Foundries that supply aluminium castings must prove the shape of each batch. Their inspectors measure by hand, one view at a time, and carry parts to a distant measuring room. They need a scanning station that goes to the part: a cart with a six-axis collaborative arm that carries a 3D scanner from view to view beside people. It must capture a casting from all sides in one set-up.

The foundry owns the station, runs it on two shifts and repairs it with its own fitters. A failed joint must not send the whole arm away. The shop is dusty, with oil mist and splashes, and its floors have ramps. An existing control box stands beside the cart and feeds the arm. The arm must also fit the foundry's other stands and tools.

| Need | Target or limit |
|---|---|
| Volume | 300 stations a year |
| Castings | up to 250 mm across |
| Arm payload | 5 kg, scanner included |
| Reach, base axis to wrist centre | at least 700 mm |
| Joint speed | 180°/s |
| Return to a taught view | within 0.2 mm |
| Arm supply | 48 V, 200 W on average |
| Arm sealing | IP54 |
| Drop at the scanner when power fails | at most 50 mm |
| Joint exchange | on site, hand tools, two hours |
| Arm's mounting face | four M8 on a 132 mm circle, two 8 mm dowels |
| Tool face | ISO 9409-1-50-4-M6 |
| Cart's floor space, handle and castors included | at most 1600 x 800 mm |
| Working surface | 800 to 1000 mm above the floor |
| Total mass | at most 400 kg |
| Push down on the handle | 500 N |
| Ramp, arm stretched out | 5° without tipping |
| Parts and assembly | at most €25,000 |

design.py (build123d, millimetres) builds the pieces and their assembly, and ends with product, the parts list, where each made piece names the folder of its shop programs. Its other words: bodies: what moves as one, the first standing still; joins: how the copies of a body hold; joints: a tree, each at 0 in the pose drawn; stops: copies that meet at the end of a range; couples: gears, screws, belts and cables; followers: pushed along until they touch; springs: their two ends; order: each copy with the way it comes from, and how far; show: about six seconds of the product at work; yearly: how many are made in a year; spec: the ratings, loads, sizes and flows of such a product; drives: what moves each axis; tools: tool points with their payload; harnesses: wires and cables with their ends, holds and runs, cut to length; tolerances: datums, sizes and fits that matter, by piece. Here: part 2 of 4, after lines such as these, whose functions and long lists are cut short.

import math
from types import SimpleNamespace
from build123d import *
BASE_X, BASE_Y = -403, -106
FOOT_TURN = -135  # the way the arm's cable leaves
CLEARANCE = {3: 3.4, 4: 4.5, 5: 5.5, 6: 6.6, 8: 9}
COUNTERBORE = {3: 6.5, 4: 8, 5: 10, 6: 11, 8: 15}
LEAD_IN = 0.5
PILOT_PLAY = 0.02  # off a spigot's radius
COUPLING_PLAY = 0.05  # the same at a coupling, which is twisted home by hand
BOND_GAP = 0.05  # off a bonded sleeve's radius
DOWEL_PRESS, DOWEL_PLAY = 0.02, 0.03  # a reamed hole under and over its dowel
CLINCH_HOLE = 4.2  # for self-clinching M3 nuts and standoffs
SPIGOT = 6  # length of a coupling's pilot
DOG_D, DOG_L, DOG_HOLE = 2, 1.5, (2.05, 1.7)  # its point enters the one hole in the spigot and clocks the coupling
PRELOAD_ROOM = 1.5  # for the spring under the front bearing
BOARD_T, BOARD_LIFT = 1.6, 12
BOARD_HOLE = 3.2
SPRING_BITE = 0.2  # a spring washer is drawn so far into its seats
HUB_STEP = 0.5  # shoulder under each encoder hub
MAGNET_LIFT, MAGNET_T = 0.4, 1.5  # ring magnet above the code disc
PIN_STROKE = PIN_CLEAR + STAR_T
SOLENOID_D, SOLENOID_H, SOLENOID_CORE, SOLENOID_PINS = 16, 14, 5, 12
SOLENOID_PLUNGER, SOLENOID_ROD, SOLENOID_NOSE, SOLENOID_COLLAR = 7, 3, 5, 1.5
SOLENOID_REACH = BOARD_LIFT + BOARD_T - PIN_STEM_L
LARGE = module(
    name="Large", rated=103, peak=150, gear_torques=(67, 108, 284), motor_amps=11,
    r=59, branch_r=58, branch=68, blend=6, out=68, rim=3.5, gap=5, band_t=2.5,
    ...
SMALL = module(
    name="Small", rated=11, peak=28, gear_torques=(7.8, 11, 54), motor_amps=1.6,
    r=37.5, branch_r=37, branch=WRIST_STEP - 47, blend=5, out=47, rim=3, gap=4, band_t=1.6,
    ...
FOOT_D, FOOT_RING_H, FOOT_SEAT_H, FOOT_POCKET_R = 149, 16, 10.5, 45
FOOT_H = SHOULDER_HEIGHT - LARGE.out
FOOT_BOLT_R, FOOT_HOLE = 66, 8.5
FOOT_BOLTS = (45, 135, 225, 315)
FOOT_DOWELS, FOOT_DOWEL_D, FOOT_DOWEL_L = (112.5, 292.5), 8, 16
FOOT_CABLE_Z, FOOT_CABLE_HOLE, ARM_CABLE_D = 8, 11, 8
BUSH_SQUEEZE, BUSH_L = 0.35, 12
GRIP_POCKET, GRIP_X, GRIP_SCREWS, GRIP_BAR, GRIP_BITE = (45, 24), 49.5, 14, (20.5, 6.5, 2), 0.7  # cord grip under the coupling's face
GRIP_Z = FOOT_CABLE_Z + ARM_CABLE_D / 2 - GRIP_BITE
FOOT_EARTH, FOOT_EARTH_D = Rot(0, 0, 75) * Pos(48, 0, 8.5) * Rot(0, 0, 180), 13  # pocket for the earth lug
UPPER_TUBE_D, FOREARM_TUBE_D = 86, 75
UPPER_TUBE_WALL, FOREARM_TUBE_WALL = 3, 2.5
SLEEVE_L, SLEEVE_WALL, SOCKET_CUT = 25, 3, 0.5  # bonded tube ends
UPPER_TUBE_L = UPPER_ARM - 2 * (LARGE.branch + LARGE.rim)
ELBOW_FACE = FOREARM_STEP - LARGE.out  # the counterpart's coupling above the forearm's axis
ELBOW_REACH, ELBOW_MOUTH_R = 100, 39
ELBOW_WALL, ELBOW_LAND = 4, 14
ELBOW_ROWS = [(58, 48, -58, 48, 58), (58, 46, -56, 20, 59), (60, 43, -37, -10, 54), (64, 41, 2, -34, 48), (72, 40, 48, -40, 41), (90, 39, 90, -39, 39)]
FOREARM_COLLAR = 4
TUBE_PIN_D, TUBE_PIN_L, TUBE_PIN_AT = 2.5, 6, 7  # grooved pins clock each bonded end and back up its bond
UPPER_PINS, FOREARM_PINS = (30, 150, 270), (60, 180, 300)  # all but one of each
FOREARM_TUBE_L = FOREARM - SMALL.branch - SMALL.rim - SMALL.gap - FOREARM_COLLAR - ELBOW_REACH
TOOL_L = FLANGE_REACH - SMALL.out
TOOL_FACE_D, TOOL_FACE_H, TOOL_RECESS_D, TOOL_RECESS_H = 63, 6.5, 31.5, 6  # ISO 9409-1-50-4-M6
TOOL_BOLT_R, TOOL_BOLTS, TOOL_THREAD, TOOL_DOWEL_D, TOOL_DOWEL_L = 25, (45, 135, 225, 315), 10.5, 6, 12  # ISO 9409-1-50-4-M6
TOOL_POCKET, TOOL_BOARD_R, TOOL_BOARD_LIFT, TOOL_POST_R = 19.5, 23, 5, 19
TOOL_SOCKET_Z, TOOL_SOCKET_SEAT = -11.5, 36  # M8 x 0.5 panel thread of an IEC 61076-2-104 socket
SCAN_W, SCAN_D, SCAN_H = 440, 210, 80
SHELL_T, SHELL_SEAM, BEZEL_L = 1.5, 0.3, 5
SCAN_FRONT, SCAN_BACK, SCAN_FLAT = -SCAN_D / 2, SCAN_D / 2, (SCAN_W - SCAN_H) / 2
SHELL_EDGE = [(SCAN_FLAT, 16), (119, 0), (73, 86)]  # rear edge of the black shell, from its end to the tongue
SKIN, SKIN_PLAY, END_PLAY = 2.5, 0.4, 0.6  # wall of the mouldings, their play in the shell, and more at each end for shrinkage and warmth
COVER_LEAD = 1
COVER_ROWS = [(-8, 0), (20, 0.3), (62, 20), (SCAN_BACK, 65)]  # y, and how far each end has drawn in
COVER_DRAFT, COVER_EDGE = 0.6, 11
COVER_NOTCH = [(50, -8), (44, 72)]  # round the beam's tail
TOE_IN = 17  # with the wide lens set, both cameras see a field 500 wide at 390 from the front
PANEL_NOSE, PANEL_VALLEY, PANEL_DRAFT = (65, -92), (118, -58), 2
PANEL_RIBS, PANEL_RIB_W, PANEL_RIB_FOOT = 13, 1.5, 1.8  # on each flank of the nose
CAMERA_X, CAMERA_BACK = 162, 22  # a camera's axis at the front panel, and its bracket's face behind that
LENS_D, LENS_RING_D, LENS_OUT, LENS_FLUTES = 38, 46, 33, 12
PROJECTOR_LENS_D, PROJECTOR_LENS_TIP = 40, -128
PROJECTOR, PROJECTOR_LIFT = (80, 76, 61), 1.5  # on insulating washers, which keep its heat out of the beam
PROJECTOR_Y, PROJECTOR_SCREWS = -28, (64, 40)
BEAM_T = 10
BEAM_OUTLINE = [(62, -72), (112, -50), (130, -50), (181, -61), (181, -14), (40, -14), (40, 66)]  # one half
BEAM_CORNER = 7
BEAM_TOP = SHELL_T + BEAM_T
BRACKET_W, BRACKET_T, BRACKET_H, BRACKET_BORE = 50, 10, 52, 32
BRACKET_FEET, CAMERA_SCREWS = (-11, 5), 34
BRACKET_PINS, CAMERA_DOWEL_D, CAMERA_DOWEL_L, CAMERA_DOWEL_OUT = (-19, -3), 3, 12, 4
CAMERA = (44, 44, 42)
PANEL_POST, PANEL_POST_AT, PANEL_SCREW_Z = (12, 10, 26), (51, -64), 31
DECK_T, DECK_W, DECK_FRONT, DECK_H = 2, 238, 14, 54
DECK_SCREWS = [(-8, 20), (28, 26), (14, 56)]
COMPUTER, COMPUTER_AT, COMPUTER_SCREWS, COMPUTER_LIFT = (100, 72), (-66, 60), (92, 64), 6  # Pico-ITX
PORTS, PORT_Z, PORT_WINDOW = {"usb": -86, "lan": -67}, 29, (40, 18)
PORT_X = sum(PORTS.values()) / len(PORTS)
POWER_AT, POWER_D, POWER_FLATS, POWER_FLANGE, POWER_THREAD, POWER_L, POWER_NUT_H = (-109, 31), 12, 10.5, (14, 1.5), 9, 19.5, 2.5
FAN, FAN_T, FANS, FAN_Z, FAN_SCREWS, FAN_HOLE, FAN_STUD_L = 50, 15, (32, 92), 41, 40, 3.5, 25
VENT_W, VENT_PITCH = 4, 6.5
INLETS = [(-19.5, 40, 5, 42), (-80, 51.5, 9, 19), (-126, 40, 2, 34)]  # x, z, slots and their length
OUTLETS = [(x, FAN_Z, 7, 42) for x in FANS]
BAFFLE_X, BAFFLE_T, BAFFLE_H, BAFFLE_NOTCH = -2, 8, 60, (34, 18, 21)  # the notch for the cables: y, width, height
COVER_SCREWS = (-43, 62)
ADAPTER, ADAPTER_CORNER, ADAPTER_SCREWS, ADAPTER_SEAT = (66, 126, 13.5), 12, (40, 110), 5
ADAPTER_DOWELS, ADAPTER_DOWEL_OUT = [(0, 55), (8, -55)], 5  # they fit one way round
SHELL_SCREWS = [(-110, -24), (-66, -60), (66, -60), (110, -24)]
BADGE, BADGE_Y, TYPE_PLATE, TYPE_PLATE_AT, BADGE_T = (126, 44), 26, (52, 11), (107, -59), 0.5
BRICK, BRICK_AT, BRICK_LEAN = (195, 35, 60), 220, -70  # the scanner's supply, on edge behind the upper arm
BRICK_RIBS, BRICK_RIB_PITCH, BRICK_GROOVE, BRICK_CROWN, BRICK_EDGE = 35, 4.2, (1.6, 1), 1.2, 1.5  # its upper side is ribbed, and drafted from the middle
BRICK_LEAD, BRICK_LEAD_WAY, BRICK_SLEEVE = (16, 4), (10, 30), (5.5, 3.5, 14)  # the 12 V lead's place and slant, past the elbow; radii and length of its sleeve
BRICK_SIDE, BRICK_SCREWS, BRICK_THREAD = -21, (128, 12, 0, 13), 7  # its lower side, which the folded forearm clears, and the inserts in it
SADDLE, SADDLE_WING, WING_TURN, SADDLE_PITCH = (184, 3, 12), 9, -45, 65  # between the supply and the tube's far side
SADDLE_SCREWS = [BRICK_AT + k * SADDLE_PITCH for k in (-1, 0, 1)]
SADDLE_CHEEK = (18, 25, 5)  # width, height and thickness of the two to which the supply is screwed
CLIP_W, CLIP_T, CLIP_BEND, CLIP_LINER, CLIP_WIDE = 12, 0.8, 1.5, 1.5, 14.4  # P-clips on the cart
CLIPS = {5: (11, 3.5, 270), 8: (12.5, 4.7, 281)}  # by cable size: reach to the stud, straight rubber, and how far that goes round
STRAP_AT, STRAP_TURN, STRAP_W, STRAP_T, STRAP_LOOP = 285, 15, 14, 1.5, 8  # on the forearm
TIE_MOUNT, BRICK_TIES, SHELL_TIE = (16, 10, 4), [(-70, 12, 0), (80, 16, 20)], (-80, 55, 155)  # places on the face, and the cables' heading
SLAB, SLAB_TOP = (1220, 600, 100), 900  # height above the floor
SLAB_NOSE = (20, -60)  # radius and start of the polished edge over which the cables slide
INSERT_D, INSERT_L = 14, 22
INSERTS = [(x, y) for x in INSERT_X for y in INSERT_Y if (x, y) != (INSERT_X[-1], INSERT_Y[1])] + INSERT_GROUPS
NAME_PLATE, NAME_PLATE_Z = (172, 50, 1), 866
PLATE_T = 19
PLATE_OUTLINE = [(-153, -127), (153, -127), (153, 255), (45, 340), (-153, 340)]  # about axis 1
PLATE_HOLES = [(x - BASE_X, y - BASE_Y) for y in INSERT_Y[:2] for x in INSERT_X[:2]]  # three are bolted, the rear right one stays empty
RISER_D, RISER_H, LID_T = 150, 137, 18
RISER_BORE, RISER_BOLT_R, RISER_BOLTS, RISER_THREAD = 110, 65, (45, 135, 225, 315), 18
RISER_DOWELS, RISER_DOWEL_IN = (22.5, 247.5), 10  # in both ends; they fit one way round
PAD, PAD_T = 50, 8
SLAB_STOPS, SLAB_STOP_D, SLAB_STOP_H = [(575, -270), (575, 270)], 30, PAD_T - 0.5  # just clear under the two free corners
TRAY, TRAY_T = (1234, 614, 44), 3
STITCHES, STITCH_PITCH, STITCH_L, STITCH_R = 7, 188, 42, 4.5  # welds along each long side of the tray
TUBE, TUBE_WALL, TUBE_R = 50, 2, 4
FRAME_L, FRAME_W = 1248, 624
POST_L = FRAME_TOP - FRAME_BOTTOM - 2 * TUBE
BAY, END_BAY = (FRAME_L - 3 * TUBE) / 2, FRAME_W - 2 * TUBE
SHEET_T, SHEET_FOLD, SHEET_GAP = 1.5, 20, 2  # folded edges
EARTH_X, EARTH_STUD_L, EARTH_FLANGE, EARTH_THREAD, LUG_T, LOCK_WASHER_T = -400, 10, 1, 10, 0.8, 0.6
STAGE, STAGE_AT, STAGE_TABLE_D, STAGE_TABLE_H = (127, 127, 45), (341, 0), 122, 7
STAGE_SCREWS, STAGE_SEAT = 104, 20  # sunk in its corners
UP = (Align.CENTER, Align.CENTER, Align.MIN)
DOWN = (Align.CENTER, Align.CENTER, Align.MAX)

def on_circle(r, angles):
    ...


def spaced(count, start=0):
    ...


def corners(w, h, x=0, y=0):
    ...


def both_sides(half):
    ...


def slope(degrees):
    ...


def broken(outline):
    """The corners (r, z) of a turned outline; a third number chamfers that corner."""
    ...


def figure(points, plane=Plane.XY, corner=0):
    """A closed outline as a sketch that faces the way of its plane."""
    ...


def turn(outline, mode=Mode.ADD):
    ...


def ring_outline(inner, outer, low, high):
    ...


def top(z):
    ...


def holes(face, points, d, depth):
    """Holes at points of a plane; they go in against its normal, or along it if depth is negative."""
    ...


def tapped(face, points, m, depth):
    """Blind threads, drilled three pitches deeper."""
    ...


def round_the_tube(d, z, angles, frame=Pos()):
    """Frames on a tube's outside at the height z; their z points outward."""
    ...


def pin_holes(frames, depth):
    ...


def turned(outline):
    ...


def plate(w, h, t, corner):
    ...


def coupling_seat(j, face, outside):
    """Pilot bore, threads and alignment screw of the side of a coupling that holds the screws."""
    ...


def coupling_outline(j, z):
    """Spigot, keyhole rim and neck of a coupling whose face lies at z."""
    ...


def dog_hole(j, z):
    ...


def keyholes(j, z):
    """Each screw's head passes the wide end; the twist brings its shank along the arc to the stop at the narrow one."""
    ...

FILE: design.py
def make_preload_spring(j):
    """A washer with three waves, at its working height."""
    t = 0.3
    wave = (PRELOAD_ROOM + SPRING_BITE - t) / 2
    rims = [Edge.make_spline([(*on_circle(r, [a])[0], wave * (1 + math.cos(math.radians(3 * a))) - SPRING_BITE) for a in spaced(36)], periodic=True)
            for r in (j.front_seal_r - 0.3, j.bearing_r - 0.2)]
    with BuildPart() as washer:
        extrude(Face.make_surface_from_curves(*rims), amount=t, dir=(0, 0, 1))
    return washer.part


def make_friction_spring(j):
    """One disc of the clutch's stack; it stands on its outer edge and presses with its inner one."""
    inner, low, high = j.star_bore_r + 0.2, -SPRING_BITE / 2, j.spring_h + SPRING_BITE / 2
    return turned([(j.clutch_r, low), (j.clutch_r - 0.5, low), (inner, high - j.spring_t), (inner, high), (inner + 0.5, high), (j.clutch_r, low + j.spring_t)])


def make_circlip(groove_r, t):
    """DIN 471."""
    with BuildPart() as clip:
        with BuildSketch():
            Circle(groove_r + 2.4)
            with Locations((groove_r + 1.8, 0)):
                RectangleRounded(4, 9, 1)
            Circle(groove_r, mode=Mode.SUBTRACT)
            with Locations((groove_r, 0)):
                Rectangle(10, 2, mode=Mode.SUBTRACT)
            with Locations((groove_r + 1.8, 2.8), (groove_r + 1.8, -2.8)):
                Circle(0.85, mode=Mode.SUBTRACT)
        extrude(amount=t)
    return clip.part


def make_code_disc(j):
    bore, seat = j.star_bore_r - HUB_STEP, j.code0 - j.shaft1
    return turned([(bore, seat), (bore + 3.5, seat), (bore + 3.5, -0.7), (j.code_r, -0.7), (j.code_r, 0), (bore, 0)])


def make_magnet_ring(j):
    return turned(ring_outline(j.tube_r - HUB_STEP, j.magnet_r, 0, MAGNET_T))


def make_solenoid():
    """It stands on the board; its nose stops the plunger's collar when the brake is engaged."""
    nose, rod, bore = SOLENOID_REACH - SOLENOID_COLLAR - PIN_STROKE, SOLENOID_ROD / 2 + 0.1, SOLENOID_PLUNGER / 2 + 0.05
    with BuildPart() as case:
        turn([(rod, -nose), (SOLENOID_NOSE / 2, -nose, 0.3), (SOLENOID_NOSE / 2, 0), (SOLENOID_D / 2, 0), (SOLENOID_D / 2, SOLENOID_H, 0.5),
              (bore, SOLENOID_H), (bore, SOLENOID_CORE), (rod, SOLENOID_CORE)])
        with GridLocations(SOLENOID_PINS, 0, 2, 1):
            Cylinder(0.45, 3, align=DOWN)
    return case.part


def make_solenoid_plunger():
    """Its collar only rests on the brake pin's stem, so the two may stand a millimetre out of line. Its top frees the joint by hand."""
    rod, collar, r, tip = SOLENOID_ROD / 2, SOLENOID_NOSE / 2 - 0.25, SOLENOID_PLUNGER / 2, -SOLENOID_REACH
    return turned([(0, tip), (collar, tip), (collar, tip + SOLENOID_COLLAR), (rod, tip + SOLENOID_COLLAR), (rod, SOLENOID_CORE), (r, SOLENOID_CORE),
                   (r, SOLENOID_H + 1, 0.3), (0, SOLENOID_H + 1)])


# ---------------------------------------------------------------- fasteners
KEY = {2.9: 2, 3: 2.5, 4: 3, 5: 4, 6: 5, 8: 6}
HEAD = {3: 5.5, 4: 7, 5: 8.5, 6: 10, 8: 13}


def hex_socket(z, across, depth):
    with BuildSketch(top(z)) as socket:
        RegularPolygon(across / 2, 6, major_radius=False)
    extrude(socket.sketch, -depth, mode=Mode.SUBTRACT)


def shank(m, length):
    return [(0, -length), (m / 2, -length, 0.12 * m), (m / 2, 0)]


def make_cap_screw(m, length):
    """ISO 4762."""
    with BuildPart() as screw:
        turn([*shank(m, length), (HEAD[m] / 2, 0), (HEAD[m] / 2, m, 0.1 * m), (0, m)])
        hex_socket(m, KEY[m], 0.55 * m)
    return screw.part


def make_pan_screw(m, length):
    with BuildPart() as screw:
        turn([*shank(m, length), (2.8, 0), (2.8, 1.1), (2.4, 1.9), (1.6, 2.4), (0, 2.4)])
        hex_socket(2.4, 2.2, 1.3)
    return screw.part


def make_set_screw(length):
    """ISO 4028 M3, with a dog point."""
    with BuildPart() as screw:
        turn([(0, -length), (DOG_D / 2, -length, 0.3), (DOG_D / 2, DOG_L - length), (1.5, DOG_L - length), (1.5, 0), (0, 0)])
        hex_socket(0, 1.5, 2)
    return screw.part


def make_coupling_screw(j):
    """Hexagon head with a captive washer, ISO 10644."""
    with BuildPart() as screw:
        turn([*shank(j.m, j.screw_l - j.washer_t), (j.washer_d / 2, 0), (j.washer_d / 2, j.washer_t), (0, j.washer_t)])
        with BuildSketch(top(j.washer_t)):
            RegularPolygon(j.head_af / 2, 6, major_radius=False)
        extrude(amount=j.head_h)
    return screw.part


def standoff_thread(length):
    return min(length - 0.5, 7.5)


def standoff_stud(length):
    """The long ones pass the motor can's flange."""
    return 8 if length > BOARD_LIFT else 6


def make_standoff(length):
    with BuildPart() as standoff:
        with BuildSketch():
            RegularPolygon(2.75, 6, major_radius=False, rotation=30)
        extrude(amount=length)
        Cylinder(1.5, standoff_stud(length), align=DOWN)
        holes(top(length), [(0, 0)], 3, standoff_thread(length))
    return standoff.part


def make_dowel(d, length):
    edge = min(d / 10, 0.5)
    return turned([(0, 0), (d / 2, 0, edge), (d / 2, length, edge), (0, length)])


def make_nut(m, across, height, collar=0):
    """ISO 4032; with a collar for the nylon ring, ISO 10511."""
    with BuildPart() as nut:
        with BuildSketch():
            RegularPolygon(across / 2, 6, major_radius=False)
        extrude(amount=height)
        Cylinder(across / 2 - 0.25, height + collar, align=UP)
        holes(top(0), [(0, 0)], m, -height - collar)
    return nut.part


def make_clinch_nut():
    return turned([(1.5, -0.9), (CLINCH_HOLE / 2, -0.9), (CLINCH_HOLE / 2, 0), (3.15, 0), (3.15, 1.5), (1.5, 1.5)])


def make_clinch_standoff():
    return turned(ring_outline(1.5, CLINCH_HOLE / 2, 0, DECK_T + COMPUTER_LIFT))


def make_clinch_stud():
    return turned([(0, 0), (1.5, 0), (1.5, FAN_STUD_L, 0.35), (0, FAN_STUD_L)])


def make_weld_stud():
    """ISO 13918 PT, M5."""
    return turned([(0, 0), (3.25, 0), (3.25, EARTH_FLANGE, 0.25), (2.5, EARTH_FLANGE), (2.5, EARTH_STUD_L, 0.5), (0, EARTH_STUD_L)])


def make_lock_washer():
    """DIN 6797 A, M5, as pressed flat."""
    with BuildPart() as washer:
        turn(ring_outline(2.65, 5, 0, LOCK_WASHER_T))
        with PolarLocations(5, 8):
            Box(2, 1.5, LOCK_WASHER_T, align=UP, mode=Mode.SUBTRACT)
    return washer.part


# ---------------------------------------------------------------- foot, tubes, elbow counterpart, tool flange
def foot_outline():
    return [(LARGE.pilot_r, 0, LEAD_IN), (FOOT_D / 2, 0, LEAD_IN), (FOOT_D / 2, FOOT_RING_H, 1), (LARGE.r, FOOT_RING_H),
            (LARGE.r, FOOT_H, 0.3), (LARGE.pilot_r, FOOT_H, LEAD_IN)]


def foot_pockets():
    return on_circle(LARGE.r + 0.2 + FOOT_POCKET_R, FOOT_BOLTS)


GRIP_HOLES = [(GRIP_X, side * GRIP_SCREWS / 2) for side in (-1, 1)]


def make_foot():
    with BuildPart() as foot:
        turn(foot_outline())
        holes(top(FOOT_H), foot_pockets(), 2 * FOOT_POCKET_R, FOOT_H - FOOT_SEAT_H)
        holes(top(FOOT_SEAT_H), on_circle(FOOT_BOLT_R, FOOT_BOLTS), FOOT_HOLE, FOOT_SEAT_H)
        holes(top(FOOT_RING_H), on_circle(FOOT_BOLT_R, FOOT_DOWELS), FOOT_DOWEL_D + DOWEL_PLAY, FOOT_RING_H)
        holes(Plane.YZ.offset(FOOT_D / 2), [(0, FOOT_CABLE_Z)], FOOT_CABLE_HOLE, BUSH_L + 1)
        holes(Plane.YZ.offset(FOOT_D / 2), [(0, FOOT_CABLE_Z)], ARM_CABLE_D + 0.2, FOOT_D / 2 - LARGE.pilot_r + 2)
        holes(top(FOOT_H), [(GRIP_POCKET[0], 0)], GRIP_POCKET[1], FOOT_H - GRIP_Z)
        holes(top(GRIP_Z), GRIP_HOLES, 3, GRIP_Z)
        holes(Plane(FOOT_EARTH), [(0, 0)], FOOT_EARTH_D, -FOOT_H)
        holes(Plane(FOOT_EARTH), [(0, 0)], 5, FOOT_H)
        coupling_seat(LARGE, Pos(0, 0, FOOT_H), LARGE.r)
    return foot.part


def make_cable_bush():
    """Its hole squeezes it by a fifth, so that it seals on the cable."""
    free = FOOT_CABLE_HOLE / 2 + BUSH_SQUEEZE
    return turned([(ARM_CABLE_D / 2, -BUSH_L), (free, -BUSH_L, 1), (free, 0), (7, 0), (7, 2.5, 1), (ARM_CABLE_D / 2, 2.5)])


def make_cord_grip():
    """Two screws draw it onto the cable's jacket."""
    with BuildPart() as bar:
        with BuildSketch(), Locations((GRIP_X, 0)):
            SlotOverall(*GRIP_BAR[:2], rotation=90)
        extrude(amount=GRIP_BAR[2])
        holes(top(0), GRIP_HOLES, BOARD_HOLE, -GRIP_BAR[2])
    return bar.part


def socket_r(d, wall):
    return d / 2 - wall + SOCKET_CUT


def tube_outline(d, wall, length):
    """A drawn tube, bored at each end for a bonded sleeve."""
    socket, deep = socket_r(d, wall), SLEEVE_L + 1
    return [(socket, 0, LEAD_IN), (d / 2, 0, 0.3), (d / 2, length, 0.3), (socket, length, LEAD_IN), (socket, length - deep),
            (d / 2 - wall, length - deep - 1), (d / 2 - wall, deep + 1), (socket, deep)]


TUBE_FLANGE_PINS = round_the_tube(UPPER_TUBE_D, LARGE.rim + TUBE_PIN_AT, UPPER_PINS)
UPPER_TUBE_PINS = round_the_tube(UPPER_TUBE_D, TUBE_PIN_AT, UPPER_PINS) + round_the_tube(UPPER_TUBE_D, UPPER_TUBE_L - TUBE_PIN_AT, [-a for a in UPPER_PINS])
FOREARM_TUBE_PINS = [at for z in (TUBE_PIN_AT, FOREARM_TUBE_L - TUBE_PIN_AT) for at in round_the_tube(FOREARM_TUBE_D, z, FOREARM_PINS)]
FOREARM_END_PINS = round_the_tube(FOREARM_TUBE_D, SMALL.rim + SMALL.gap + FOREARM_COLLAR + TUBE_PIN_AT, [180 - a for a in FOREARM_PINS])
ELBOW_PINS = round_the_tube(FOREARM_TUBE_D, ELBOW_REACH + TUBE_PIN_AT, FOREARM_PINS, Rot(0, 90, 0))
SADDLE_THREADS = [round_the_tube(UPPER_TUBE_D, x - LARGE.branch - LARGE.rim, [90 + BRICK_LEAN + WING_TURN])[0] for x in SADDLE_SCREWS]
PIN_HOLE_DEPTH = TUBE_PIN_L + 1.5  # through tube and sleeve


def make_upper_tube():
    with BuildPart() as tube:
        turn(tube_outline(UPPER_TUBE_D, UPPER_TUBE_WALL, UPPER_TUBE_L))
        pin_holes(UPPER_TUBE_PINS, PIN_HOLE_DEPTH)
        for seat in SADDLE_THREADS:
            holes(Plane(seat), [(0, 0)], 3, UPPER_TUBE_WALL + 1)
    return tube.part


def make_forearm_tube():
    with BuildPart() as tube:
        turn(tube_outline(FOREARM_TUBE_D, FOREARM_TUBE_WALL, FOREARM_TUBE_L))
        pin_holes(FOREARM_TUBE_PINS, PIN_HOLE_DEPTH)
    return tube.part


def tube_flange_outline():
    j, sleeve = LARGE, socket_r(UPPER_TUBE_D, UPPER_TUBE_WALL) - BOND_GAP
    bore, spigot = round(sleeve - SLEEVE_WALL), j.pilot_r - COUPLING_PLAY
    return [(bore, -SPIGOT, 2), (spigot, -SPIGOT, LEAD_IN), (spigot, 0), (j.branch_r, 0, 0.3), (j.branch_r, j.rim, 0.8), (sleeve, j.rim),
            (sleeve, j.rim + SLEEVE_L, LEAD_IN), (bore, j.rim + SLEEVE_L, LEAD_IN)]


def make_tube_flange():
    with BuildPart() as flange:
        turn(tube_flange_outline())
        holes(top(LARGE.rim), on_circle(LARGE.screw_r, LARGE.coupling), CLEARANCE[LARGE.m], LARGE.rim)
        pin_holes(TUBE_FLANGE_PINS, PIN_HOLE_DEPTH)
        dog_hole(LARGE, 0)
    return flange.part


FOREARM_SLEEVE_R = socket_r(FOREARM_TUBE_D, FOREARM_TUBE_WALL) - BOND_GAP


def forearm_end_outline():
    j = SMALL
    neck, bore, inner = j.rim + j.gap, j.pilot_r - 3, round(FOREARM_SLEEVE_R - SLEEVE_WALL + 0.5)
    collar = neck + FOREARM_COLLAR
    return [(bore, -SPIGOT, LEAD_IN), *coupling_outline(j, 0), (j.r, neck), (j.r, collar, 0.3), (FOREARM_SLEEVE_R, collar),
            (FOREARM_SLEEVE_R, collar + SLEEVE_L, LEAD_IN), (inner, collar + SLEEVE_L), (inner, collar + 1), (bore, collar + 1, 1)]


def make_forearm_end():
    with BuildPart() as end:
        turn(forearm_end_outline())
        keyholes(SMALL, 0)
        pin_holes(FOREARM_END_PINS, PIN_HOLE_DEPTH)
    return end.part


def elbow_bend(wall=0):
    """The counterpart's bend from the elbow's coupling to the forearm; with wall, the room inside it."""
    with BuildPart() as bend:
        for x0, z0, x1, z1, half in ELBOW_ROWS:
            across = Vector(x0 - x1, 0, z0 - z1)
            with BuildSketch(Plane(((x0 + x1) / 2, 0, (z0 + z1) / 2), x_dir=across, z_dir=across.cross(Vector(0, 1, 0)))):
                Ellipse(across.length / 2 - wall, min(half, across.length / 2) - wall)
        loft()
    return bend.part


def elbow_skin(stock=0):
    bend = elbow_bend()
    with BuildPart() as skin:
        add(bend)
        with BuildSketch(top(ELBOW_ROWS[0][1])):
            Circle(LARGE.branch_r)
        extrude(amount=ELBOW_FACE + stock - ELBOW_ROWS[0][1])
        with BuildSketch(Plane.YZ.rotated((90, 0, 0)).offset(ELBOW_ROWS[-1][0])):
            Circle(ELBOW_MOUTH_R)
        extrude(amount=ELBOW_REACH + stock - ELBOW_ROWS[-1][0])
        with BuildSketch(Plane.YZ.offset(ELBOW_REACH)):
            Circle(FOREARM_SLEEVE_R + stock)
        extrude(amount=SLEEVE_L + stock)
    return skin.part


def elbow_room():
    """Cored; it leaves a land for the coupling's threads and a sleeve for the tube."""
    bend, mouth, sleeve = elbow_bend(ELBOW_WALL), ELBOW_ROWS[-1][0], round(FOREARM_SLEEVE_R - ELBOW_WALL)
    with BuildPart() as room:
        add(bend)
        split(bisect_by=top(ELBOW_FACE - ELBOW_LAND), keep=Keep.BOTTOM)
        with Locations((0, 0, ELBOW_FACE + 5)):
            Cylinder(LARGE.pilot_r - 1, ELBOW_LAND + 10, align=DOWN)
        with Locations(Plane.YZ.offset(mouth)):
            Cone(ELBOW_MOUTH_R - ELBOW_WALL - 0.1, sleeve, ELBOW_REACH - mouth + 2, align=UP)
            Cylinder(sleeve, ELBOW_REACH + SLEEVE_L + 5 - mouth, align=UP)
    return room.part


def make_elbow_counterpart():
    skin, room = elbow_skin(), elbow_room()
    with BuildPart() as elbow:
        add(skin)
        add(room, mode=Mode.SUBTRACT)
        coupling_seat(LARGE, Pos(0, 0, ELBOW_FACE), LARGE.branch_r)
        pin_holes(ELBOW_PINS, PIN_HOLE_DEPTH)
    return elbow.part


def tool_flange_outline():
    """The coupling's face lies at z = 0 and the tool's face below it."""
    j, shoulder = SMALL, -TOOL_L + TOOL_FACE_H
    return [(TOOL_RECESS_D / 2, -TOOL_L, LEAD_IN), (TOOL_FACE_D / 2, -TOOL_L, LEAD_IN), (TOOL_FACE_D / 2, shoulder), (j.r, shoulder, 2.5), (j.r, 0, 0.3),
            (j.pilot_r, 0, LEAD_IN), (j.pilot_r, -TOOL_POCKET), (0, -TOOL_POCKET), (0, TOOL_RECESS_H - TOOL_L), (TOOL_RECESS_D / 2, TOOL_RECESS_H - TOOL_L)]


TOOL_POSTS = on_circle(TOOL_POST_R, (90, 270))


def make_tool_flange():
    with BuildPart() as flange:
        turn(tool_flange_outline())
        coupling_seat(SMALL, Pos(), SMALL.r)
        tapped(top(-TOOL_L), on_circle(TOOL_BOLT_R, TOOL_BOLTS), 6, -TOOL_THREAD)
        holes(top(-TOOL_L), [(TOOL_BOLT_R, 0)], TOOL_DOWEL_D, -TOOL_DOWEL_L / 2 - 0.5)
        tapped(top(-TOOL_POCKET), TOOL_POSTS, 3, 7)
        holes(Plane.YZ.offset(SMALL.r), [(0, TOOL_SOCKET_Z)], 8, SMALL.r - SMALL.pilot_r + 1)
        holes(Plane.YZ.offset(SMALL.r), [(0, TOOL_SOCKET_Z)], 12, SMALL.r - TOOL_SOCKET_SEAT)
    return flange.part


def make_tool_board():
    with BuildPart() as board:
        Cylinder(TOOL_BOARD_R, BOARD_T, align=UP)
        holes(top(BOARD_T), TOOL_POSTS, BOARD_HOLE, BOARD_T)
    return board.part


def make_tool_socket():
    with BuildPart() as socket:
        turn([(0, -7), (4, -7, 0.4), (4, 0), (5, 0), (5, 2.5, 0.4), (4, 2.5), (4, 9, 0.4), (2.9, 9), (2.9, 3), (0, 3)])
        with Locations((0, 0, 3)), Locations((0, 0), *on_circle(1.9, spaced(7))):
            Cylinder(0.3, 4.5, align=UP)
    return socket.part


# ---------------------------------------------------------------- scanner
def make_adapter():
    w, l, t = ADAPTER
    with BuildPart() as adapter:
        with BuildSketch():
            RectangleRounded(w, l, ADAPTER_CORNER)
        extrude(amount=t)
        turn([(0, -3), (TOOL_RECESS_D / 2 - PILOT_PLAY, -3, LEAD_IN), (TOOL_RECESS_D / 2 - PILOT_PLAY, 0), (0, 0)])
        holes(top(t), on_circle(TOOL_BOLT_R, TOOL_BOLTS), CLEARANCE[6], t)
        holes(top(t), on_circle(TOOL_BOLT_R, TOOL_BOLTS), COUNTERBORE[6], t - ADAPTER_SEAT)
        holes(top(t), [(TOOL_BOLT_R, 0), *ADAPTER_DOWELS], TOOL_DOWEL_D - DOWEL_PRESS, t)
        holes(top(t), corners(*ADAPTER_SCREWS), CLEARANCE[5], t)
    return adapter.part


def across(y):
    """The plane across the scanner at y; its sketch has x to the right and z up, and it faces the front."""
    return Plane.XZ.offset(-y)


def stadium(y, inset, ends=0):
    """The scanner's section at y, smaller by inset all round and by ends at each end."""
    with BuildSketch(across(y)) as section:
        with Locations((0, SCAN_H / 2)):
            SlotOverall(SCAN_W - 2 * (inset + ends), SCAN_H - 2 * inset)
    return section.sketch


SHELL_WINDOW, SHELL_HOLE = (ADAPTER[0] + 2, ADAPTER[1] + 2, ADAPTER_CORNER + 1), 4


def make_scanner_shell():
    """Rolled from one sheet, with a butt seam along its left end that is welded from inside. The adapter reaches through its window and bears on the beam."""
    front = SCAN_FRONT + BEZEL_L
    with BuildPart() as shell:
        extrude(stadium(front, 0), -SCAN_D)
        extrude(stadium(front, SHELL_T), -SCAN_D, mode=Mode.SUBTRACT)
        extrude(figure(both_sides([(SCAN_W, front), (SCAN_W, SHELL_EDGE[0][1]), *SHELL_EDGE])), SCAN_H, mode=Mode.INTERSECT)
        fillet([e for e in shell.edges().filter_by(Axis.Z) if abs(e.center().X) < SCAN_FLAT - 1], 6)
        holes(top(SHELL_T), SHELL_SCREWS, SHELL_HOLE, SHELL_T)
        with BuildSketch():
            RectangleRounded(*SHELL_WINDOW)
        extrude(amount=SHELL_T, mode=Mode.SUBTRACT)
        with BuildSketch(across(front)), Locations((-SCAN_W / 2, SCAN_H / 2)):
            RegularPolygon(SHELL_SEAM, 4)
        extrude(amount=-SCAN_D, mode=Mode.SUBTRACT)
    return shell.part

def cover_body(wall=0):
    """The rear cover as a solid; with wall, the room inside it."""
    start = COVER_ROWS[0][0]
    rows = [(y - wall * (y == SCAN_BACK) - 2 * COVER_LEAD * bool(wall) * (y == start), ends) for y, ends in COVER_ROWS]
    sections = [stadium(y, SHELL_T + SKIN_PLAY + wall + (y - start) * slope(COVER_DRAFT), END_PLAY + ends * (1 - wall / 100 * (y > 100))) for y, ends in rows]
    with BuildPart() as body:
        loft(sections[1:])
        fillet(body.faces().sort_by(Axis.Y)[-1].edges(), COVER_EDGE - wall)
        loft(sections[:2])
        if not wall:
            loft([stadium(start - COVER_LEAD, SHELL_T + SKIN_PLAY + COVER_LEAD, END_PLAY), sections[0]])
    return body.part


def cover_openings():
    """Port window, way to the power socket, vents and screw holes in the rear wall."""
    with BuildPart() as openings:
        with BuildSketch(across(SCAN_BACK)):
            with Locations((PORT_X, PORT_Z)):
                RectangleRounded(*PORT_WINDOW, 2)
            with Locations(POWER_AT):
                Circle(POWER_FLANGE[0] / 2 + 0.75)
            for x, z, count, length in INLETS + OUTLETS:
                with Locations((x, z)), GridLocations(VENT_PITCH, 0, count, 1):
                    SlotOverall(length, VENT_W, rotation=90)
            with Locations(*[(x, SCAN_H / 2) for x in COVER_SCREWS]):
                Circle(CLEARANCE[3] / 2)
        extrude(amount=SKIN)
    return openings.part


def cover_notch():
    with BuildPart() as notch:
        extrude(figure(both_sides([(COVER_NOTCH[0][0], COVER_NOTCH[0][1] - 2), *COVER_NOTCH])), 10)
    return notch.part


def make_scanner_cover():
    body, cuts = cover_body(), [cover_body(SKIN), cover_openings(), cover_notch()]
    with BuildPart() as cover:
        add(body)
        for cut in cuts:
            add(cut, mode=Mode.SUBTRACT)
    return cover.part


def camera_frame(side):
    """Where a camera's axis passes the front panel; -y is the way it looks."""
    y = PANEL_VALLEY[1] - (CAMERA_X - PANEL_VALLEY[0]) * slope(TOE_IN)
    return Pos(side * CAMERA_X, y, SCAN_H / 2) * Rot(0, 0, -side * TOE_IN)


def flank_ribs():
    """The sections of the fine ribs on the flanks of the nose; each is a step that leaves the mould."""
    (x0, y0), (x1, y1) = PANEL_NOSE, PANEL_VALLEY
    pitch, rise = (x1 - x0) / (PANEL_RIBS + 1), (y1 - y0) / (x1 - x0)
    section = [(PANEL_RIB_FOOT, SKIN), (PANEL_RIB_W, 0), (0, 0), (PANEL_RIB_W - PANEL_RIB_FOOT, SKIN)]
    return [[(side * (x0 + k * pitch + dx), y0 + k * pitch * rise + dy) for dx, dy in section] for side in (-1, 1) for k in range(1, PANEL_RIBS + 1)]


def panel_well(wall=0):
    """The faceted recess of the front panel; with wall, the body round it."""
    inset, deep = SHELL_T + SKIN_PLAY + SKIN - wall, 60
    start, end = SCAN_FRONT + BEZEL_L, (SCAN_W / 2, PANEL_VALLEY[1] - (SCAN_W / 2 - PANEL_VALLEY[0]) * slope(TOE_IN))
    floor = [(x, y + wall) for x, y in (end, PANEL_VALLEY, PANEL_NOSE)]
    lead = 0 if wall else BEZEL_L + 1
    plan = figure(both_sides([(SCAN_W / 2, SCAN_FRONT - 2), *floor]))
    with BuildPart() as well:
        loft([stadium(start - lead, inset - lead * slope(PANEL_DRAFT), END_PLAY), stadium(start + deep, inset + deep * slope(PANEL_DRAFT), END_PLAY)], ruled=True)
        with BuildSketch() as facets:
            add(plan)
            fillet([v for v in facets.vertices() if math.isclose(abs(v.X), PANEL_VALLEY[0])], SKIN + wall)
        extrude(amount=SCAN_H, mode=Mode.INTERSECT)
        rim = [e for e in well.edges() if min(v.Y for v in e.vertices()) > start and (e.geom_type != GeomType.LINE or abs((e % 0).Z) < 0.5)]
        fillet(rim, SKIN / 2 + wall)
        if not wall:
            for rib in flank_ribs():
                extrude(figure(rib), SCAN_H, mode=Mode.SUBTRACT)
    return well.part


PANEL_BOSS_END = PANEL_POST_AT[1] - PANEL_POST[1] / 2
PANEL_BOSSES = [(side * PANEL_POST_AT[0], PANEL_SCREW_Z) for side in (-1, 1)]


def panel_body():
    """The front panel before its recess is cut: bezel, body and two screw bosses."""
    well, boss = panel_well(SKIN), PANEL_BOSS_END - PANEL_NOSE[1] - SKIN
    with BuildPart() as body:
        loft([stadium(SCAN_FRONT, 0.15), stadium(SCAN_FRONT + BEZEL_L, 0)], ruled=True)
        fillet(body.faces().sort_by(Axis.Y)[0].edges(), 2)
        add(well)
        with Locations(*[across(PANEL_BOSS_END).location * Pos(*p) for p in PANEL_BOSSES]):
            Cone(3.1, 3.3, boss, align=UP)
            Cone(1.15, 1.05, 10, align=UP, mode=Mode.SUBTRACT)
    return body.part


def panel_recess():
    """The recess with the openings for the three lenses."""
    well = panel_well()
    with BuildPart() as recess:
        add(well)
        with Locations(across(PANEL_NOSE[1] + SKIN).location * Pos(0, SCAN_H / 2)):
            Cone(PROJECTOR_LENS_D / 2 + 0.5, PROJECTOR_LENS_D / 2 + 0.7, SKIN + 1, align=UP)
        for side in (-1, 1):
            with Locations(across(camera_frame(side).position.Y).location * Pos(side * CAMERA_X, SCAN_H / 2)):
                Cone(LENS_RING_D / 2 + 0.7, LENS_RING_D / 2 + 1.4, 24)
    return recess.part


def make_front_panel():
    body, recess = panel_body(), panel_recess()
    with BuildPart() as panel:
        add(body)
        add(recess, mode=Mode.SUBTRACT)
    return panel.part


def bracket_frame(side):
    """Under the middle of a camera bracket, on the beam."""
    return camera_frame(side) * Pos(0, CAMERA_BACK + BRACKET_T / 2, BEAM_TOP - SCAN_H / 2)


def bracket_seat(side):
    """The left bracket is the right one turned round."""
    return bracket_frame(side) * Rot(0, 0, 180 * (side < 0))


BRACKET_SCREWS, BRACKET_DOWELS = ([tuple((bracket_seat(side) * Pos(x, 0)).position)[:2] for side in (-1, 1) for x in row] for row in (BRACKET_FEET, BRACKET_PINS))
PANEL_POSTS = [(side * PANEL_POST_AT[0], PANEL_POST_AT[1]) for side in (-1, 1)]
PROJECTOR_FEET = corners(*PROJECTOR_SCREWS, y=PROJECTOR_Y)
BEAM_SINK = 4.5


def make_optical_beam():
    sunk = BRACKET_SCREWS + PANEL_POSTS + PROJECTOR_FEET
    with BuildPart() as beam:
        extrude(figure(both_sides(BEAM_OUTLINE), corner=BEAM_CORNER), BEAM_T)
        holes(top(0), sunk, CLEARANCE[4], -BEAM_T)
        holes(top(0), sunk, COUNTERBORE[4], -BEAM_SINK)
        holes(top(0), corners(*ADAPTER_SCREWS), 5, -BEAM_T)
        holes(top(0), SHELL_SCREWS + DECK_SCREWS, 3, -BEAM_T)
        holes(top(0), BRACKET_DOWELS, CAMERA_DOWEL_D - DOWEL_PRESS, -BEAM_T)
        holes(top(0), ADAPTER_DOWELS, TOOL_DOWEL_D + DOWEL_PLAY, -BEAM_T)
    return beam.part


CAMERA_HEIGHT = SCAN_H / 2 - BEAM_TOP


def make_camera_bracket():
    with BuildPart() as bracket:
        Box(BRACKET_W, BRACKET_T, BRACKET_H, align=UP)
        holes(across(-BRACKET_T / 2), [(0, CAMERA_HEIGHT)], BRACKET_BORE, BRACKET_T)
        holes(across(-BRACKET_T / 2), corners(CAMERA_SCREWS, CAMERA_SCREWS, y=CAMERA_HEIGHT), CLEARANCE[3], BRACKET_T)
        tapped(top(0), [(x, 0) for x in BRACKET_FEET], 4, -8)
        holes(top(0), [(x, 0) for x in BRACKET_PINS], CAMERA_DOWEL_D + DOWEL_PLAY, -CAMERA_DOWEL_OUT - 1)
    return bracket.part


def make_panel_post():
    with BuildPart() as post:
        Box(*PANEL_POST, align=UP)
        holes(across(-PANEL_POST[1] / 2), [(0, PANEL_SCREW_Z - BEAM_TOP)], CLEARANCE[3], PANEL_POST[1])
        tapped(top(0), [(0, 0)], 4, -8)
    return post.part


DECK_BACK = SCAN_BACK - SKIN
COMPUTER_POSTS = corners(*COMPUTER_SCREWS, *COMPUTER_AT)
FAN_HOLES = [hole for x in FANS for hole in corners(FAN_SCREWS, FAN_SCREWS, x, FAN_Z)[::2]]
COVER_NUTS = [(x, SCAN_H / 2) for x in COVER_SCREWS]
DECK_VENTS = [(x, FAN_Z) for x in FANS]
DECK_VENT_D = 43
DECK_WINDOWS = [(PORT_X, PORT_Z, *PORT_WINDOW), *((x, z, (count - 1) * VENT_PITCH + VENT_W, length) for x, z, count, length in INLETS[:2])]


def power_cutout(plane):
    """The panel hole of the power socket."""
    with BuildSketch(plane) as cutout, Locations(POWER_AT):
        Circle((POWER_D + 0.1) / 2)
        Rectangle(POWER_FLATS + 0.1, 2 * POWER_D, mode=Mode.INTERSECT)
    return cutout.sketch


def make_electronics_deck():
    """A folded sheet behind the projector: the computer stands on it, and fans, power socket and rear cover are screwed to its upright."""
    with BuildPart() as deck:
        with BuildSketch(Plane.YZ) as section:
            Polygon((DECK_FRONT, BEAM_TOP), (DECK_BACK, BEAM_TOP), (DECK_BACK, BEAM_TOP + DECK_H), (DECK_BACK - DECK_T, BEAM_TOP + DECK_H),
                    (DECK_BACK - DECK_T, BEAM_TOP + DECK_T), (DECK_FRONT, BEAM_TOP + DECK_T), align=None)
            fillet(section.vertices().sort_by_distance((DECK_BACK - DECK_T, BEAM_TOP + DECK_T))[0], DECK_T)
            fillet(section.vertices().sort_by_distance((DECK_BACK, BEAM_TOP))[0], 2 * DECK_T)
        extrude(amount=DECK_W / 2, both=True)
        with BuildSketch(across(DECK_BACK)):
            for x, z, w, h in DECK_WINDOWS:
                with Locations((x, z)):
                    RectangleRounded(w, h, 2)
        extrude(amount=DECK_T, mode=Mode.SUBTRACT)
        extrude(power_cutout(across(DECK_BACK)), DECK_T, mode=Mode.SUBTRACT)
        holes(across(DECK_BACK), DECK_VENTS, DECK_VENT_D, -DECK_T)
        holes(across(DECK_BACK), FAN_HOLES, 3, -DECK_T)
        holes(across(DECK_BACK), COVER_NUTS, CLINCH_HOLE, -DECK_T)
        holes(top(BEAM_TOP), DECK_SCREWS, CLEARANCE[3], -DECK_T)
        holes(top(BEAM_TOP), COMPUTER_POSTS, CLINCH_HOLE, -DECK_T)
    return deck.part


def make_air_baffle():
    """It stands on the deck from the projector's back to the upright, and parts inlet from outlet; x runs along the scanner's y."""
    front, back, (y, w, h) = PROJECTOR_Y + PROJECTOR[1] / 2, DECK_BACK - DECK_T, BAFFLE_NOTCH
    with BuildPart() as baffle:
        extrude(figure(broken([(front, 0), (y - w / 2, 0), (y - w / 2, h), (y + w / 2, h), (y + w / 2, 0), (back, 0, DECK_T), (back, BAFFLE_H, 5), (front, BAFFLE_H)])), BAFFLE_T)
    return baffle.part


def make_insulating_washer():
    return turned(ring_outline(2.15, 6, 0, PROJECTOR_LIFT))


def make_scanner_badge():
    return plate(*BADGE, BADGE_T, 4)


def make_type_plate():
    return plate(*TYPE_PLATE, BADGE_T, 1)


C_MOUNT = 25.4  # 1-32 UN


def make_camera():
    """It looks along +z; its front face lies at z = 0, and its lens mount reaches through the bracket."""
    with BuildPart() as camera:
        with BuildSketch():
            RectangleRounded(*CAMERA[:2], 3)
        extrude(amount=-CAMERA[2])
        Cylinder(BRACKET_BORE / 2 - 0.05, BRACKET_T + 4, align=UP)
        holes(top(BRACKET_T + 4), [(0, 0)], C_MOUNT, 8)
        holes(top(0), corners(CAMERA_SCREWS, CAMERA_SCREWS), 3, 8)
    return camera.part


def make_camera_lens():
    """Its mount's shoulder lies at z = 0. It has a fluted focus ring, a thumbscrew that locks its iris, and a blue filter in front."""
    r, ring, length = LENS_D / 2, LENS_RING_D / 2, CAMERA_BACK - 4 + LENS_OUT
    with BuildPart() as lens:
        turn([(0, -4), (C_MOUNT / 2, -4), (C_MOUNT / 2, 0), (r, 0), (r, 8), (ring, 8), (ring, length - 17, 1), (r, length - 17), (r, length - 9), (r + 1, length - 9),
              (r + 1, length - 4), (r, length - 4), (r, length, 0.6), (r - 2.5, length), (r - 3, length - 3), (0, length - 3)])
        holes(top(length - 17), on_circle(ring + 3, spaced(LENS_FLUTES, 15)), 9, 10)
        with Locations(Location((0, -r, length - 6.5), (90, 0, 0))):
            Cylinder(2, 5, align=UP)
    return lens.part


def make_projector():
    """It stands on z = 0 and looks along -y."""
    with BuildPart() as engine:
        with BuildSketch():
            RectangleRounded(*PROJECTOR[:2], 4)
        extrude(amount=PROJECTOR[2])
        with Locations((0, 4, PROJECTOR[2])), GridLocations(0, 5.5, 1, 11):  # fins over the LED
            Box(PROJECTOR[0], 3.8, 20, align=DOWN, mode=Mode.SUBTRACT)
        holes(across(-PROJECTOR[1] / 2), [(0, CAMERA_HEIGHT - PROJECTOR_LIFT)], 30, 8)
        holes(top(0), corners(*PROJECTOR_SCREWS), 4, -9)
    return engine.part


PROJECTOR_LENS_L = PROJECTOR_Y - PROJECTOR[1] / 2 - PROJECTOR_LENS_TIP


def make_projector_lens():
    r, length = PROJECTOR_LENS_D / 2, PROJECTOR_LENS_L
    return turned([(0, -5), (15, -5), (15, 0), (r - 1, 0), (r - 1, length - 17), (r, length - 17), (r, length - 12), (r - 1, length - 12), (r - 1, length - 9),
                   (r, length - 9), (r, length, 0.6), (r - 2.5, length), (r - 2.5, length - 5), (0, length - 5)])


def make_projector_glass():
    r = PROJECTOR_LENS_D / 2 - 2.5
    with BuildPart() as glass:
        with BuildSketch(Plane.XZ):
            with BuildLine():
                Polyline((0, 4.5), (0, 0), (r, 0), (r, 1.5))
                TangentArc((0, 4.5), (r, 1.5), tangent=(1, 0))
            make_face()
        revolve(axis=Axis.Z)
    return glass.part


COMPUTER_Z = BEAM_TOP + DECK_T + COMPUTER_LIFT
PORT_FACE = DECK_BACK - DECK_T - 1
HEADER, HEADER_AT = (6, 10, 13), (-43, -12)  # Mini-Fit


def make_computer():
    """Board, heat sink, the ports at its rear edge, the sockets at its front and right edges, and the supply's header at its left."""
    w, d = COMPUTER
    with BuildPart() as computer:
        Box(w, d, BOARD_T, align=UP)
        holes(top(BOARD_T), corners(*COMPUTER_SCREWS), BOARD_HOLE, BOARD_T)
        with Locations((0, 0, BOARD_T)):
            Box(70, 34, 32, align=UP)
            with Locations((PORT_X - COMPUTER_AT[0], PORT_FACE - COMPUTER_AT[1] - 10)):
                Box(PORT_WINDOW[0] - 4, 20, 16, align=UP)
            with Locations(HEADER_AT):
                Box(*HEADER, align=UP)
            with Locations((0, 7 - d / 2)):
                Box(78, 14, 14, align=UP)
            with Locations((43, 1)):
                Box(7, 16, 6, align=UP)
        with Locations((0, 0, BOARD_T + 8)), GridLocations(5.7, 0, 12, 1):
            Box(4, 34, 24, align=UP, mode=Mode.SUBTRACT)
    return computer.part


def make_power_socket():
    """Its flange lies on z = 0; the plug latches in it until its sleeve is pulled."""
    (flange_d, flange_h), r = POWER_FLANGE, POWER_D / 2
    with BuildPart() as socket:
        turn([(0, -POWER_L), (r - 1, -POWER_L, 0.5), (r - 1, -POWER_THREAD), (r, -POWER_THREAD, 0.5), (r, 0), (flange_d / 2, 0), (flange_d / 2, flange_h, 0.5),
              (4.5, flange_h), (4.5, flange_h - 10), (0, flange_h - 10)])
        with GridLocations(POWER_FLATS + 2, 0, 2, 1):
            Box(2, POWER_D, POWER_THREAD, align=DOWN, mode=Mode.SUBTRACT)
    return socket.part


def make_fan():
    with BuildPart() as fan:
        with BuildSketch():
            RectangleRounded(FAN, FAN, 3)
            Circle(FAN / 2 - 1.5, mode=Mode.SUBTRACT)
            Circle(FAN / 4)
            with PolarLocations(0.36 * FAN, 7):
                Rectangle(FAN / 4, 1.5)
        extrude(amount=FAN_T)
        holes(top(FAN_T), corners(FAN_SCREWS, FAN_SCREWS), FAN_HOLE, FAN_T)
    return fan.part


BRICK_INLET = (-BRICK[0] / 2, BRICK[1] / 2, 16)  # where its fixed mains lead enters
BRICK_TAIL = Pos(BRICK[0] / 2 - 2, *BRICK_LEAD) * Rot(0, *BRICK_LEAD_WAY) * Rot(0, 90, 0)


def make_supply_brick():
    """It lies along x with its back on y = 0. Its broad faces and its ends are plain."""
    (l, t, w), (wide, deep) = BRICK, BRICK_GROOVE
    roof = [(y, BRICK_SIDE + w - fall) for y, fall in ((t, BRICK_CROWN), (t / 2, 0), (0, BRICK_CROWN))]
    with BuildPart() as groove:
        extrude(figure([(0, w), (t, w), *((y, z - deep) for y, z in roof)], Plane.YZ), wide / 2, both=True)
    with BuildPart() as brick:
        extrude(figure([(0, BRICK_SIDE), (t, BRICK_SIDE), *roof], Plane.YZ), l / 2, both=True)
        fillet(brick.edges(), BRICK_EDGE)
        with GridLocations(BRICK_RIB_PITCH, 0, BRICK_RIBS, 1):
            add(groove.part, mode=Mode.SUBTRACT)
        with Locations(BRICK_TAIL):
            Cone(*BRICK_SLEEVE, align=UP)
        holes(top(BRICK_SIDE), corners(*BRICK_SCREWS), 3, -BRICK_THREAD)
    return brick.part


def round_tube(r, shoulder, crest):
    """The outline that a strap takes round a tube of radius r and over something that lies on it."""
    x, y = shoulder
    touch = math.degrees(math.atan2(y, x) + math.acos(r / math.hypot(x, y)))
    with BuildSketch(Plane.YZ) as loop:
        Circle(r)
        half = [*on_circle(r, [touch]), shoulder, *crest]
        Polygon(*[(a, -b) for a, b in half], *half[::-1], align=None)
    return loop.sketch


SADDLE_WING_FRAME = Pos(-BRICK_AT, -UPPER_TUBE_D / 2 - SADDLE[1]) * Rot(WING_TURN - 90, 0, 0) * Pos(0, 0, UPPER_TUBE_D / 2 + SADDLE[1])


def make_brick_saddle():
    """It lies on the tube with its whole hollow face; its wing takes three screws.
    The supply lies on its top, y = 0, and is screwed to its cheeks from outside, so that it comes off alone."""
    (l, t, near), (wide, high, thick), r = SADDLE, SADDLE_CHEEK, UPPER_TUBE_D / 2
    tip, ridge, outside = tuple((SADDLE_WING_FRAME * Pos(0, SADDLE_WING)).position)[1:], (r + t) * slope(WING_TURN / 2), BRICK_SIDE - thick
    cheek = [(0, ridge), (0, BRICK_SIDE), (high, BRICK_SIDE), (high, outside, 1.5), ((ridge - outside) * slope(WING_TURN), outside)]
    with BuildPart() as saddle:
        extrude(figure([(0, near), (0, ridge), tip, (-r - t, 0), (-r / 2, near)], Plane.YZ), l / 2, both=True)
        for side in (-1, 1):
            extrude(figure(broken(cheek), Plane.YZ.offset(side * BRICK_SCREWS[0] / 2)), wide / 2, both=True)
        with Locations((0, -r - t, 0)):
            Cylinder(r, l, rotation=(0, 90, 0), mode=Mode.SUBTRACT)
        holes(Plane(SADDLE_WING_FRAME), [(x, 0) for x in SADDLE_SCREWS], CLEARANCE[3], t + 1)
        holes(top(BRICK_SIDE), corners(*BRICK_SCREWS), CLEARANCE[3], thick)
    return saddle.part


def make_clip_band(d):
    """DIN 3016, as closed on a cable that runs along y."""
    r, bend, reach = d / 2 + CLIP_LINER + CLIP_T / 2, CLIP_BEND + CLIP_T / 2, CLIPS[d][0]
    axis, leg, end = r + CLIP_T / 2, 1.5 * CLIP_T + 0.2, reach + CLIP_W / 2
    fall = math.asin((axis - leg - bend) / (r + bend))
    knee, angle = (r + bend) * math.cos(fall), math.degrees(fall)
    with BuildPart() as clip:
        with BuildLine(Plane.XZ) as path:
            Line((end, CLIP_T / 2), (0, CLIP_T / 2))
            CenterArc((0, axis), r, -90, -270 - angle)
            CenterArc((knee, leg + bend), bend, 180 - angle, 90 + angle)
            Line((knee, leg), (end, leg))
        with BuildSketch(Plane((end, 0, CLIP_T / 2), x_dir=(0, 1, 0), z_dir=(-1, 0, 0))):
            Rectangle(CLIP_W, CLIP_T)
        sweep(path=path.line)
        holes(top(5), [(reach, 0)], 5.3, 10)
        fillet(clip.edges().filter_by(Axis.Z).group_by(Axis.X)[-1], 0.4 * CLIP_W)
    return clip.part


def make_clip_liner(d):
    _, run, arc = CLIPS[d]
    with BuildPart() as liner:
        with BuildSketch(Plane.YZ) as channel:
            with Locations((0, (CLIP_T + CLIP_LINER - 0.8) / 2)):
                Rectangle(CLIP_WIDE, CLIP_T + CLIP_LINER + 0.8)
            with Locations((0, CLIP_T / 2)):
                Rectangle(CLIP_W + 0.1, CLIP_T + 0.1, mode=Mode.SUBTRACT)
            with Locations((0, -0.5)):
                Rectangle(CLIP_W - 4, 1.2, mode=Mode.SUBTRACT)
        extrude(amount=run)
        revolve(channel.sketch, Axis((0, 0, d / 2 + CLIP_LINER + CLIP_T), (0, 1, 0)), arc)
        split(bisect_by=Plane.XY)
    return liner.part


def make_tie_mount():
    l, w, h = TIE_MOUNT
    with BuildPart() as mount:
        Box(l, w, 1.2, align=UP)
        Box(l - 6, w / 2, h, align=UP)
        with Locations((0, 0, 1.2)):
            Box(5, w, 1.6, align=UP, mode=Mode.SUBTRACT)
    return mount.part


def make_forearm_strap():
    """Hook-and-loop, round the tube and the scanner's cables."""
    r, half = FOREARM_TUBE_D / 2, STRAP_LOOP / 2
    with BuildPart() as strap:
        for t, mode in ((STRAP_T, Mode.ADD), (0, Mode.SUBTRACT)):
            shoulder, *crest = [(r + half + x, y) for x, y in on_circle((half + t) / math.cos(math.radians(10)), (30, 10))]
            extrude(round_tube(r + t, shoulder, crest), STRAP_W / 2, both=True, mode=mode)
    return strap.part


# ---------------------------------------------------------------- riser and cart
PLATE_EARTH = Pos(EARTH_X - BASE_X, PLATE_OUTLINE[-1][1], PLATE_T / 2) * Rot(-90, 0, 0)  # in the rear edge


def make_base_plate():
    with BuildPart() as base:
        extrude(figure(PLATE_OUTLINE, corner=2), PLATE_T)
        chamfer(base.edges().group_by(Axis.Z)[-1], LEAD_IN)
        holes(top(0), PLATE_HOLES + on_circle(RISER_BOLT_R, RISER_BOLTS), CLEARANCE[8], -PLATE_T)
        holes(top(0), on_circle(RISER_BOLT_R, RISER_BOLTS), COUNTERBORE[8], -9)
        holes(top(0), on_circle(RISER_BOLT_R, RISER_DOWELS), FOOT_DOWEL_D + DOWEL_PLAY, -PLATE_T)
        tapped(Plane(PLATE_EARTH), [(0, 0)], 5, EARTH_THREAD)
    return base.part


def riser_outline():
    return [(r, z, LEAD_IN) for r, z in ring_outline(RISER_BORE / 2, RISER_D / 2, 0, RISER_H)]


def make_riser():
    with BuildPart() as riser:
        turn(riser_outline())
        tapped(top(RISER_H), on_circle(RISER_BOLT_R, RISER_BOLTS), 8, RISER_THREAD)
        tapped(top(0), on_circle(RISER_BOLT_R, RISER_BOLTS), 8, -RISER_THREAD)
        for z, depth in ((RISER_H, RISER_DOWEL_IN + 1), (0, -RISER_DOWEL_IN - 1)):
            holes(top(z), on_circle(RISER_BOLT_R, RISER_DOWELS), FOOT_DOWEL_D - DOWEL_PRESS, depth)
    return riser.part


def riser_lid_outline():
    return [(0, 0), (RISER_D / 2, 0, LEAD_IN), (RISER_D / 2, LID_T, LEAD_IN), (0, LID_T)]


LID_THREADS = on_circle(FOOT_BOLT_R, [a + FOOT_TURN for a in FOOT_BOLTS])
LID_DOWELS = on_circle(FOOT_BOLT_R, [a + FOOT_TURN for a in FOOT_DOWELS])


def make_riser_lid():
    with BuildPart() as lid:
        turn(riser_lid_outline())
        holes(top(LID_T), on_circle(RISER_BOLT_R, RISER_BOLTS), CLEARANCE[8], LID_T)
        holes(top(LID_T), on_circle(RISER_BOLT_R, RISER_BOLTS), COUNTERBORE[8], 9)
        holes(top(LID_T), LID_THREADS, 8, LID_T)
        holes(top(LID_T), LID_DOWELS, FOOT_DOWEL_D - DOWEL_PRESS, LID_T)
        holes(top(LID_T), on_circle(RISER_BOLT_R, RISER_DOWELS), FOOT_DOWEL_D + DOWEL_PLAY, LID_T)
    return lid.part


STAGE_INSERTS = corners(STAGE_SCREWS, STAGE_SCREWS, *STAGE_AT)


def make_slab():
    r, start = SLAB_NOSE
    with BuildPart() as slab:
        Box(*SLAB, align=DOWN)
        chamfer(slab.edges(), 2)
        with BuildSketch(across(start)), Locations((r - SLAB[0] / 2, -r)):
            Rectangle(r + 1, r + 1, align=(Align.MAX, Align.MIN))
            Circle(r, mode=Mode.SUBTRACT)
        extrude(amount=-SLAB[1], mode=Mode.SUBTRACT)
        holes(top(0), INSERTS + STAGE_INSERTS, INSERT_D + 2 * BOND_GAP, INSERT_L)
    return slab.part


def make_slab_stop():
    return turned(ring_outline(0, SLAB_STOP_D / 2, 0, SLAB_STOP_H))


def make_slab_insert():
    return turned([(0, -INSERT_L), (INSERT_D / 2, -INSERT_L), (INSERT_D / 2, 0), (4, 0), (4, 2 - INSERT_L), (0, 2 - INSERT_L)])


def make_name_plate():
    return plate(*NAME_PLATE, 3)


def make_slab_pad():
    return plate(PAD, PAD, PAD_T, 4)


def pan(l, w, h, t):
    """A sheet with four edges folded up at a radius of one thickness; the corners are relieved, and the long edges lap the short ones."""
    relief = 3 * t
    with BuildPart() as sheet:
        for plane, span, length, ear in ((Plane.YZ, w, l, l / 2), (Plane.XZ, l, w, w / 2 - t - 0.5)):
            with BuildSketch(plane):
                with Locations((0, h)):
                    RectangleRounded(span, 2 * h, 2 * t)
                    RectangleRounded(span - 2 * t, 2 * (h - t), t, mode=Mode.SUBTRACT)
                    Rectangle(span, h, align=(Align.CENTER, Align.MIN), mode=Mode.SUBTRACT)
            extrude(amount=length / 2 - relief, both=True)
            with BuildSketch(plane):
                with Locations(*[(side * (span - t) / 2, (h + relief) / 2) for side in (-1, 1)]):
                    Rectangle(t, h - relief)
            extrude(amount=ear, both=True)
    return sheet.part


SIDE_PANEL = (BAY, POST_L - SHEET_GAP, SHEET_FOLD)
END_PANEL = (END_BAY, POST_L - SHEET_GAP, SHEET_FOLD)


def make_slab_tray():
    return pan(*TRAY, TRAY_T)


def make_stitch_weld():
    """A bead in the flare between the tray's bend and the rail; y = 0 is the tray's side."""
    bend = 2 * TRAY_T
    with BuildPart() as bead:
        with BuildSketch(Plane.XY.shift_origin((0, -TRAY_T / 2, 0)).offset(1)):
            SlotOverall(STITCH_L, 2 * STITCH_R)
            split(bisect_by=Plane.XZ)
        revolve(axis=Axis((0, -TRAY_T / 2, 1), (1, 0, 0)))
        split(bisect_by=Plane.XY)
        split(bisect_by=Plane.XZ.offset(TRAY_T + 1), keep=Keep.BOTTOM)
        with Locations((0, -bend, bend)):
            Cylinder(bend, 2 * STITCH_L, rotation=(0, 90, 0), mode=Mode.SUBTRACT)
    return bead.part


def make_side_panel():
    return pan(*SIDE_PANEL, SHEET_T)


def make_end_panel():
    return pan(*END_PANEL, SHEET_T)


def frame_tube(length):
    with BuildPart() as tube:
        with BuildSketch():
            RectangleRounded(TUBE, TUBE, TUBE_R)
            RectangleRounded(TUBE - 2 * TUBE_WALL, TUBE - 2 * TUBE_WALL, TUBE_R - TUBE_WALL, mode=Mode.SUBTRACT)
        extrude(amount=length / 2, both=True)
    return tube.part


def make_long_rail():
    return frame_tube(FRAME_L - 2 * TUBE)


def make_cross_rail():
    return frame_tube(FRAME_W)


def make_post():
    return frame_tube(POST_L)
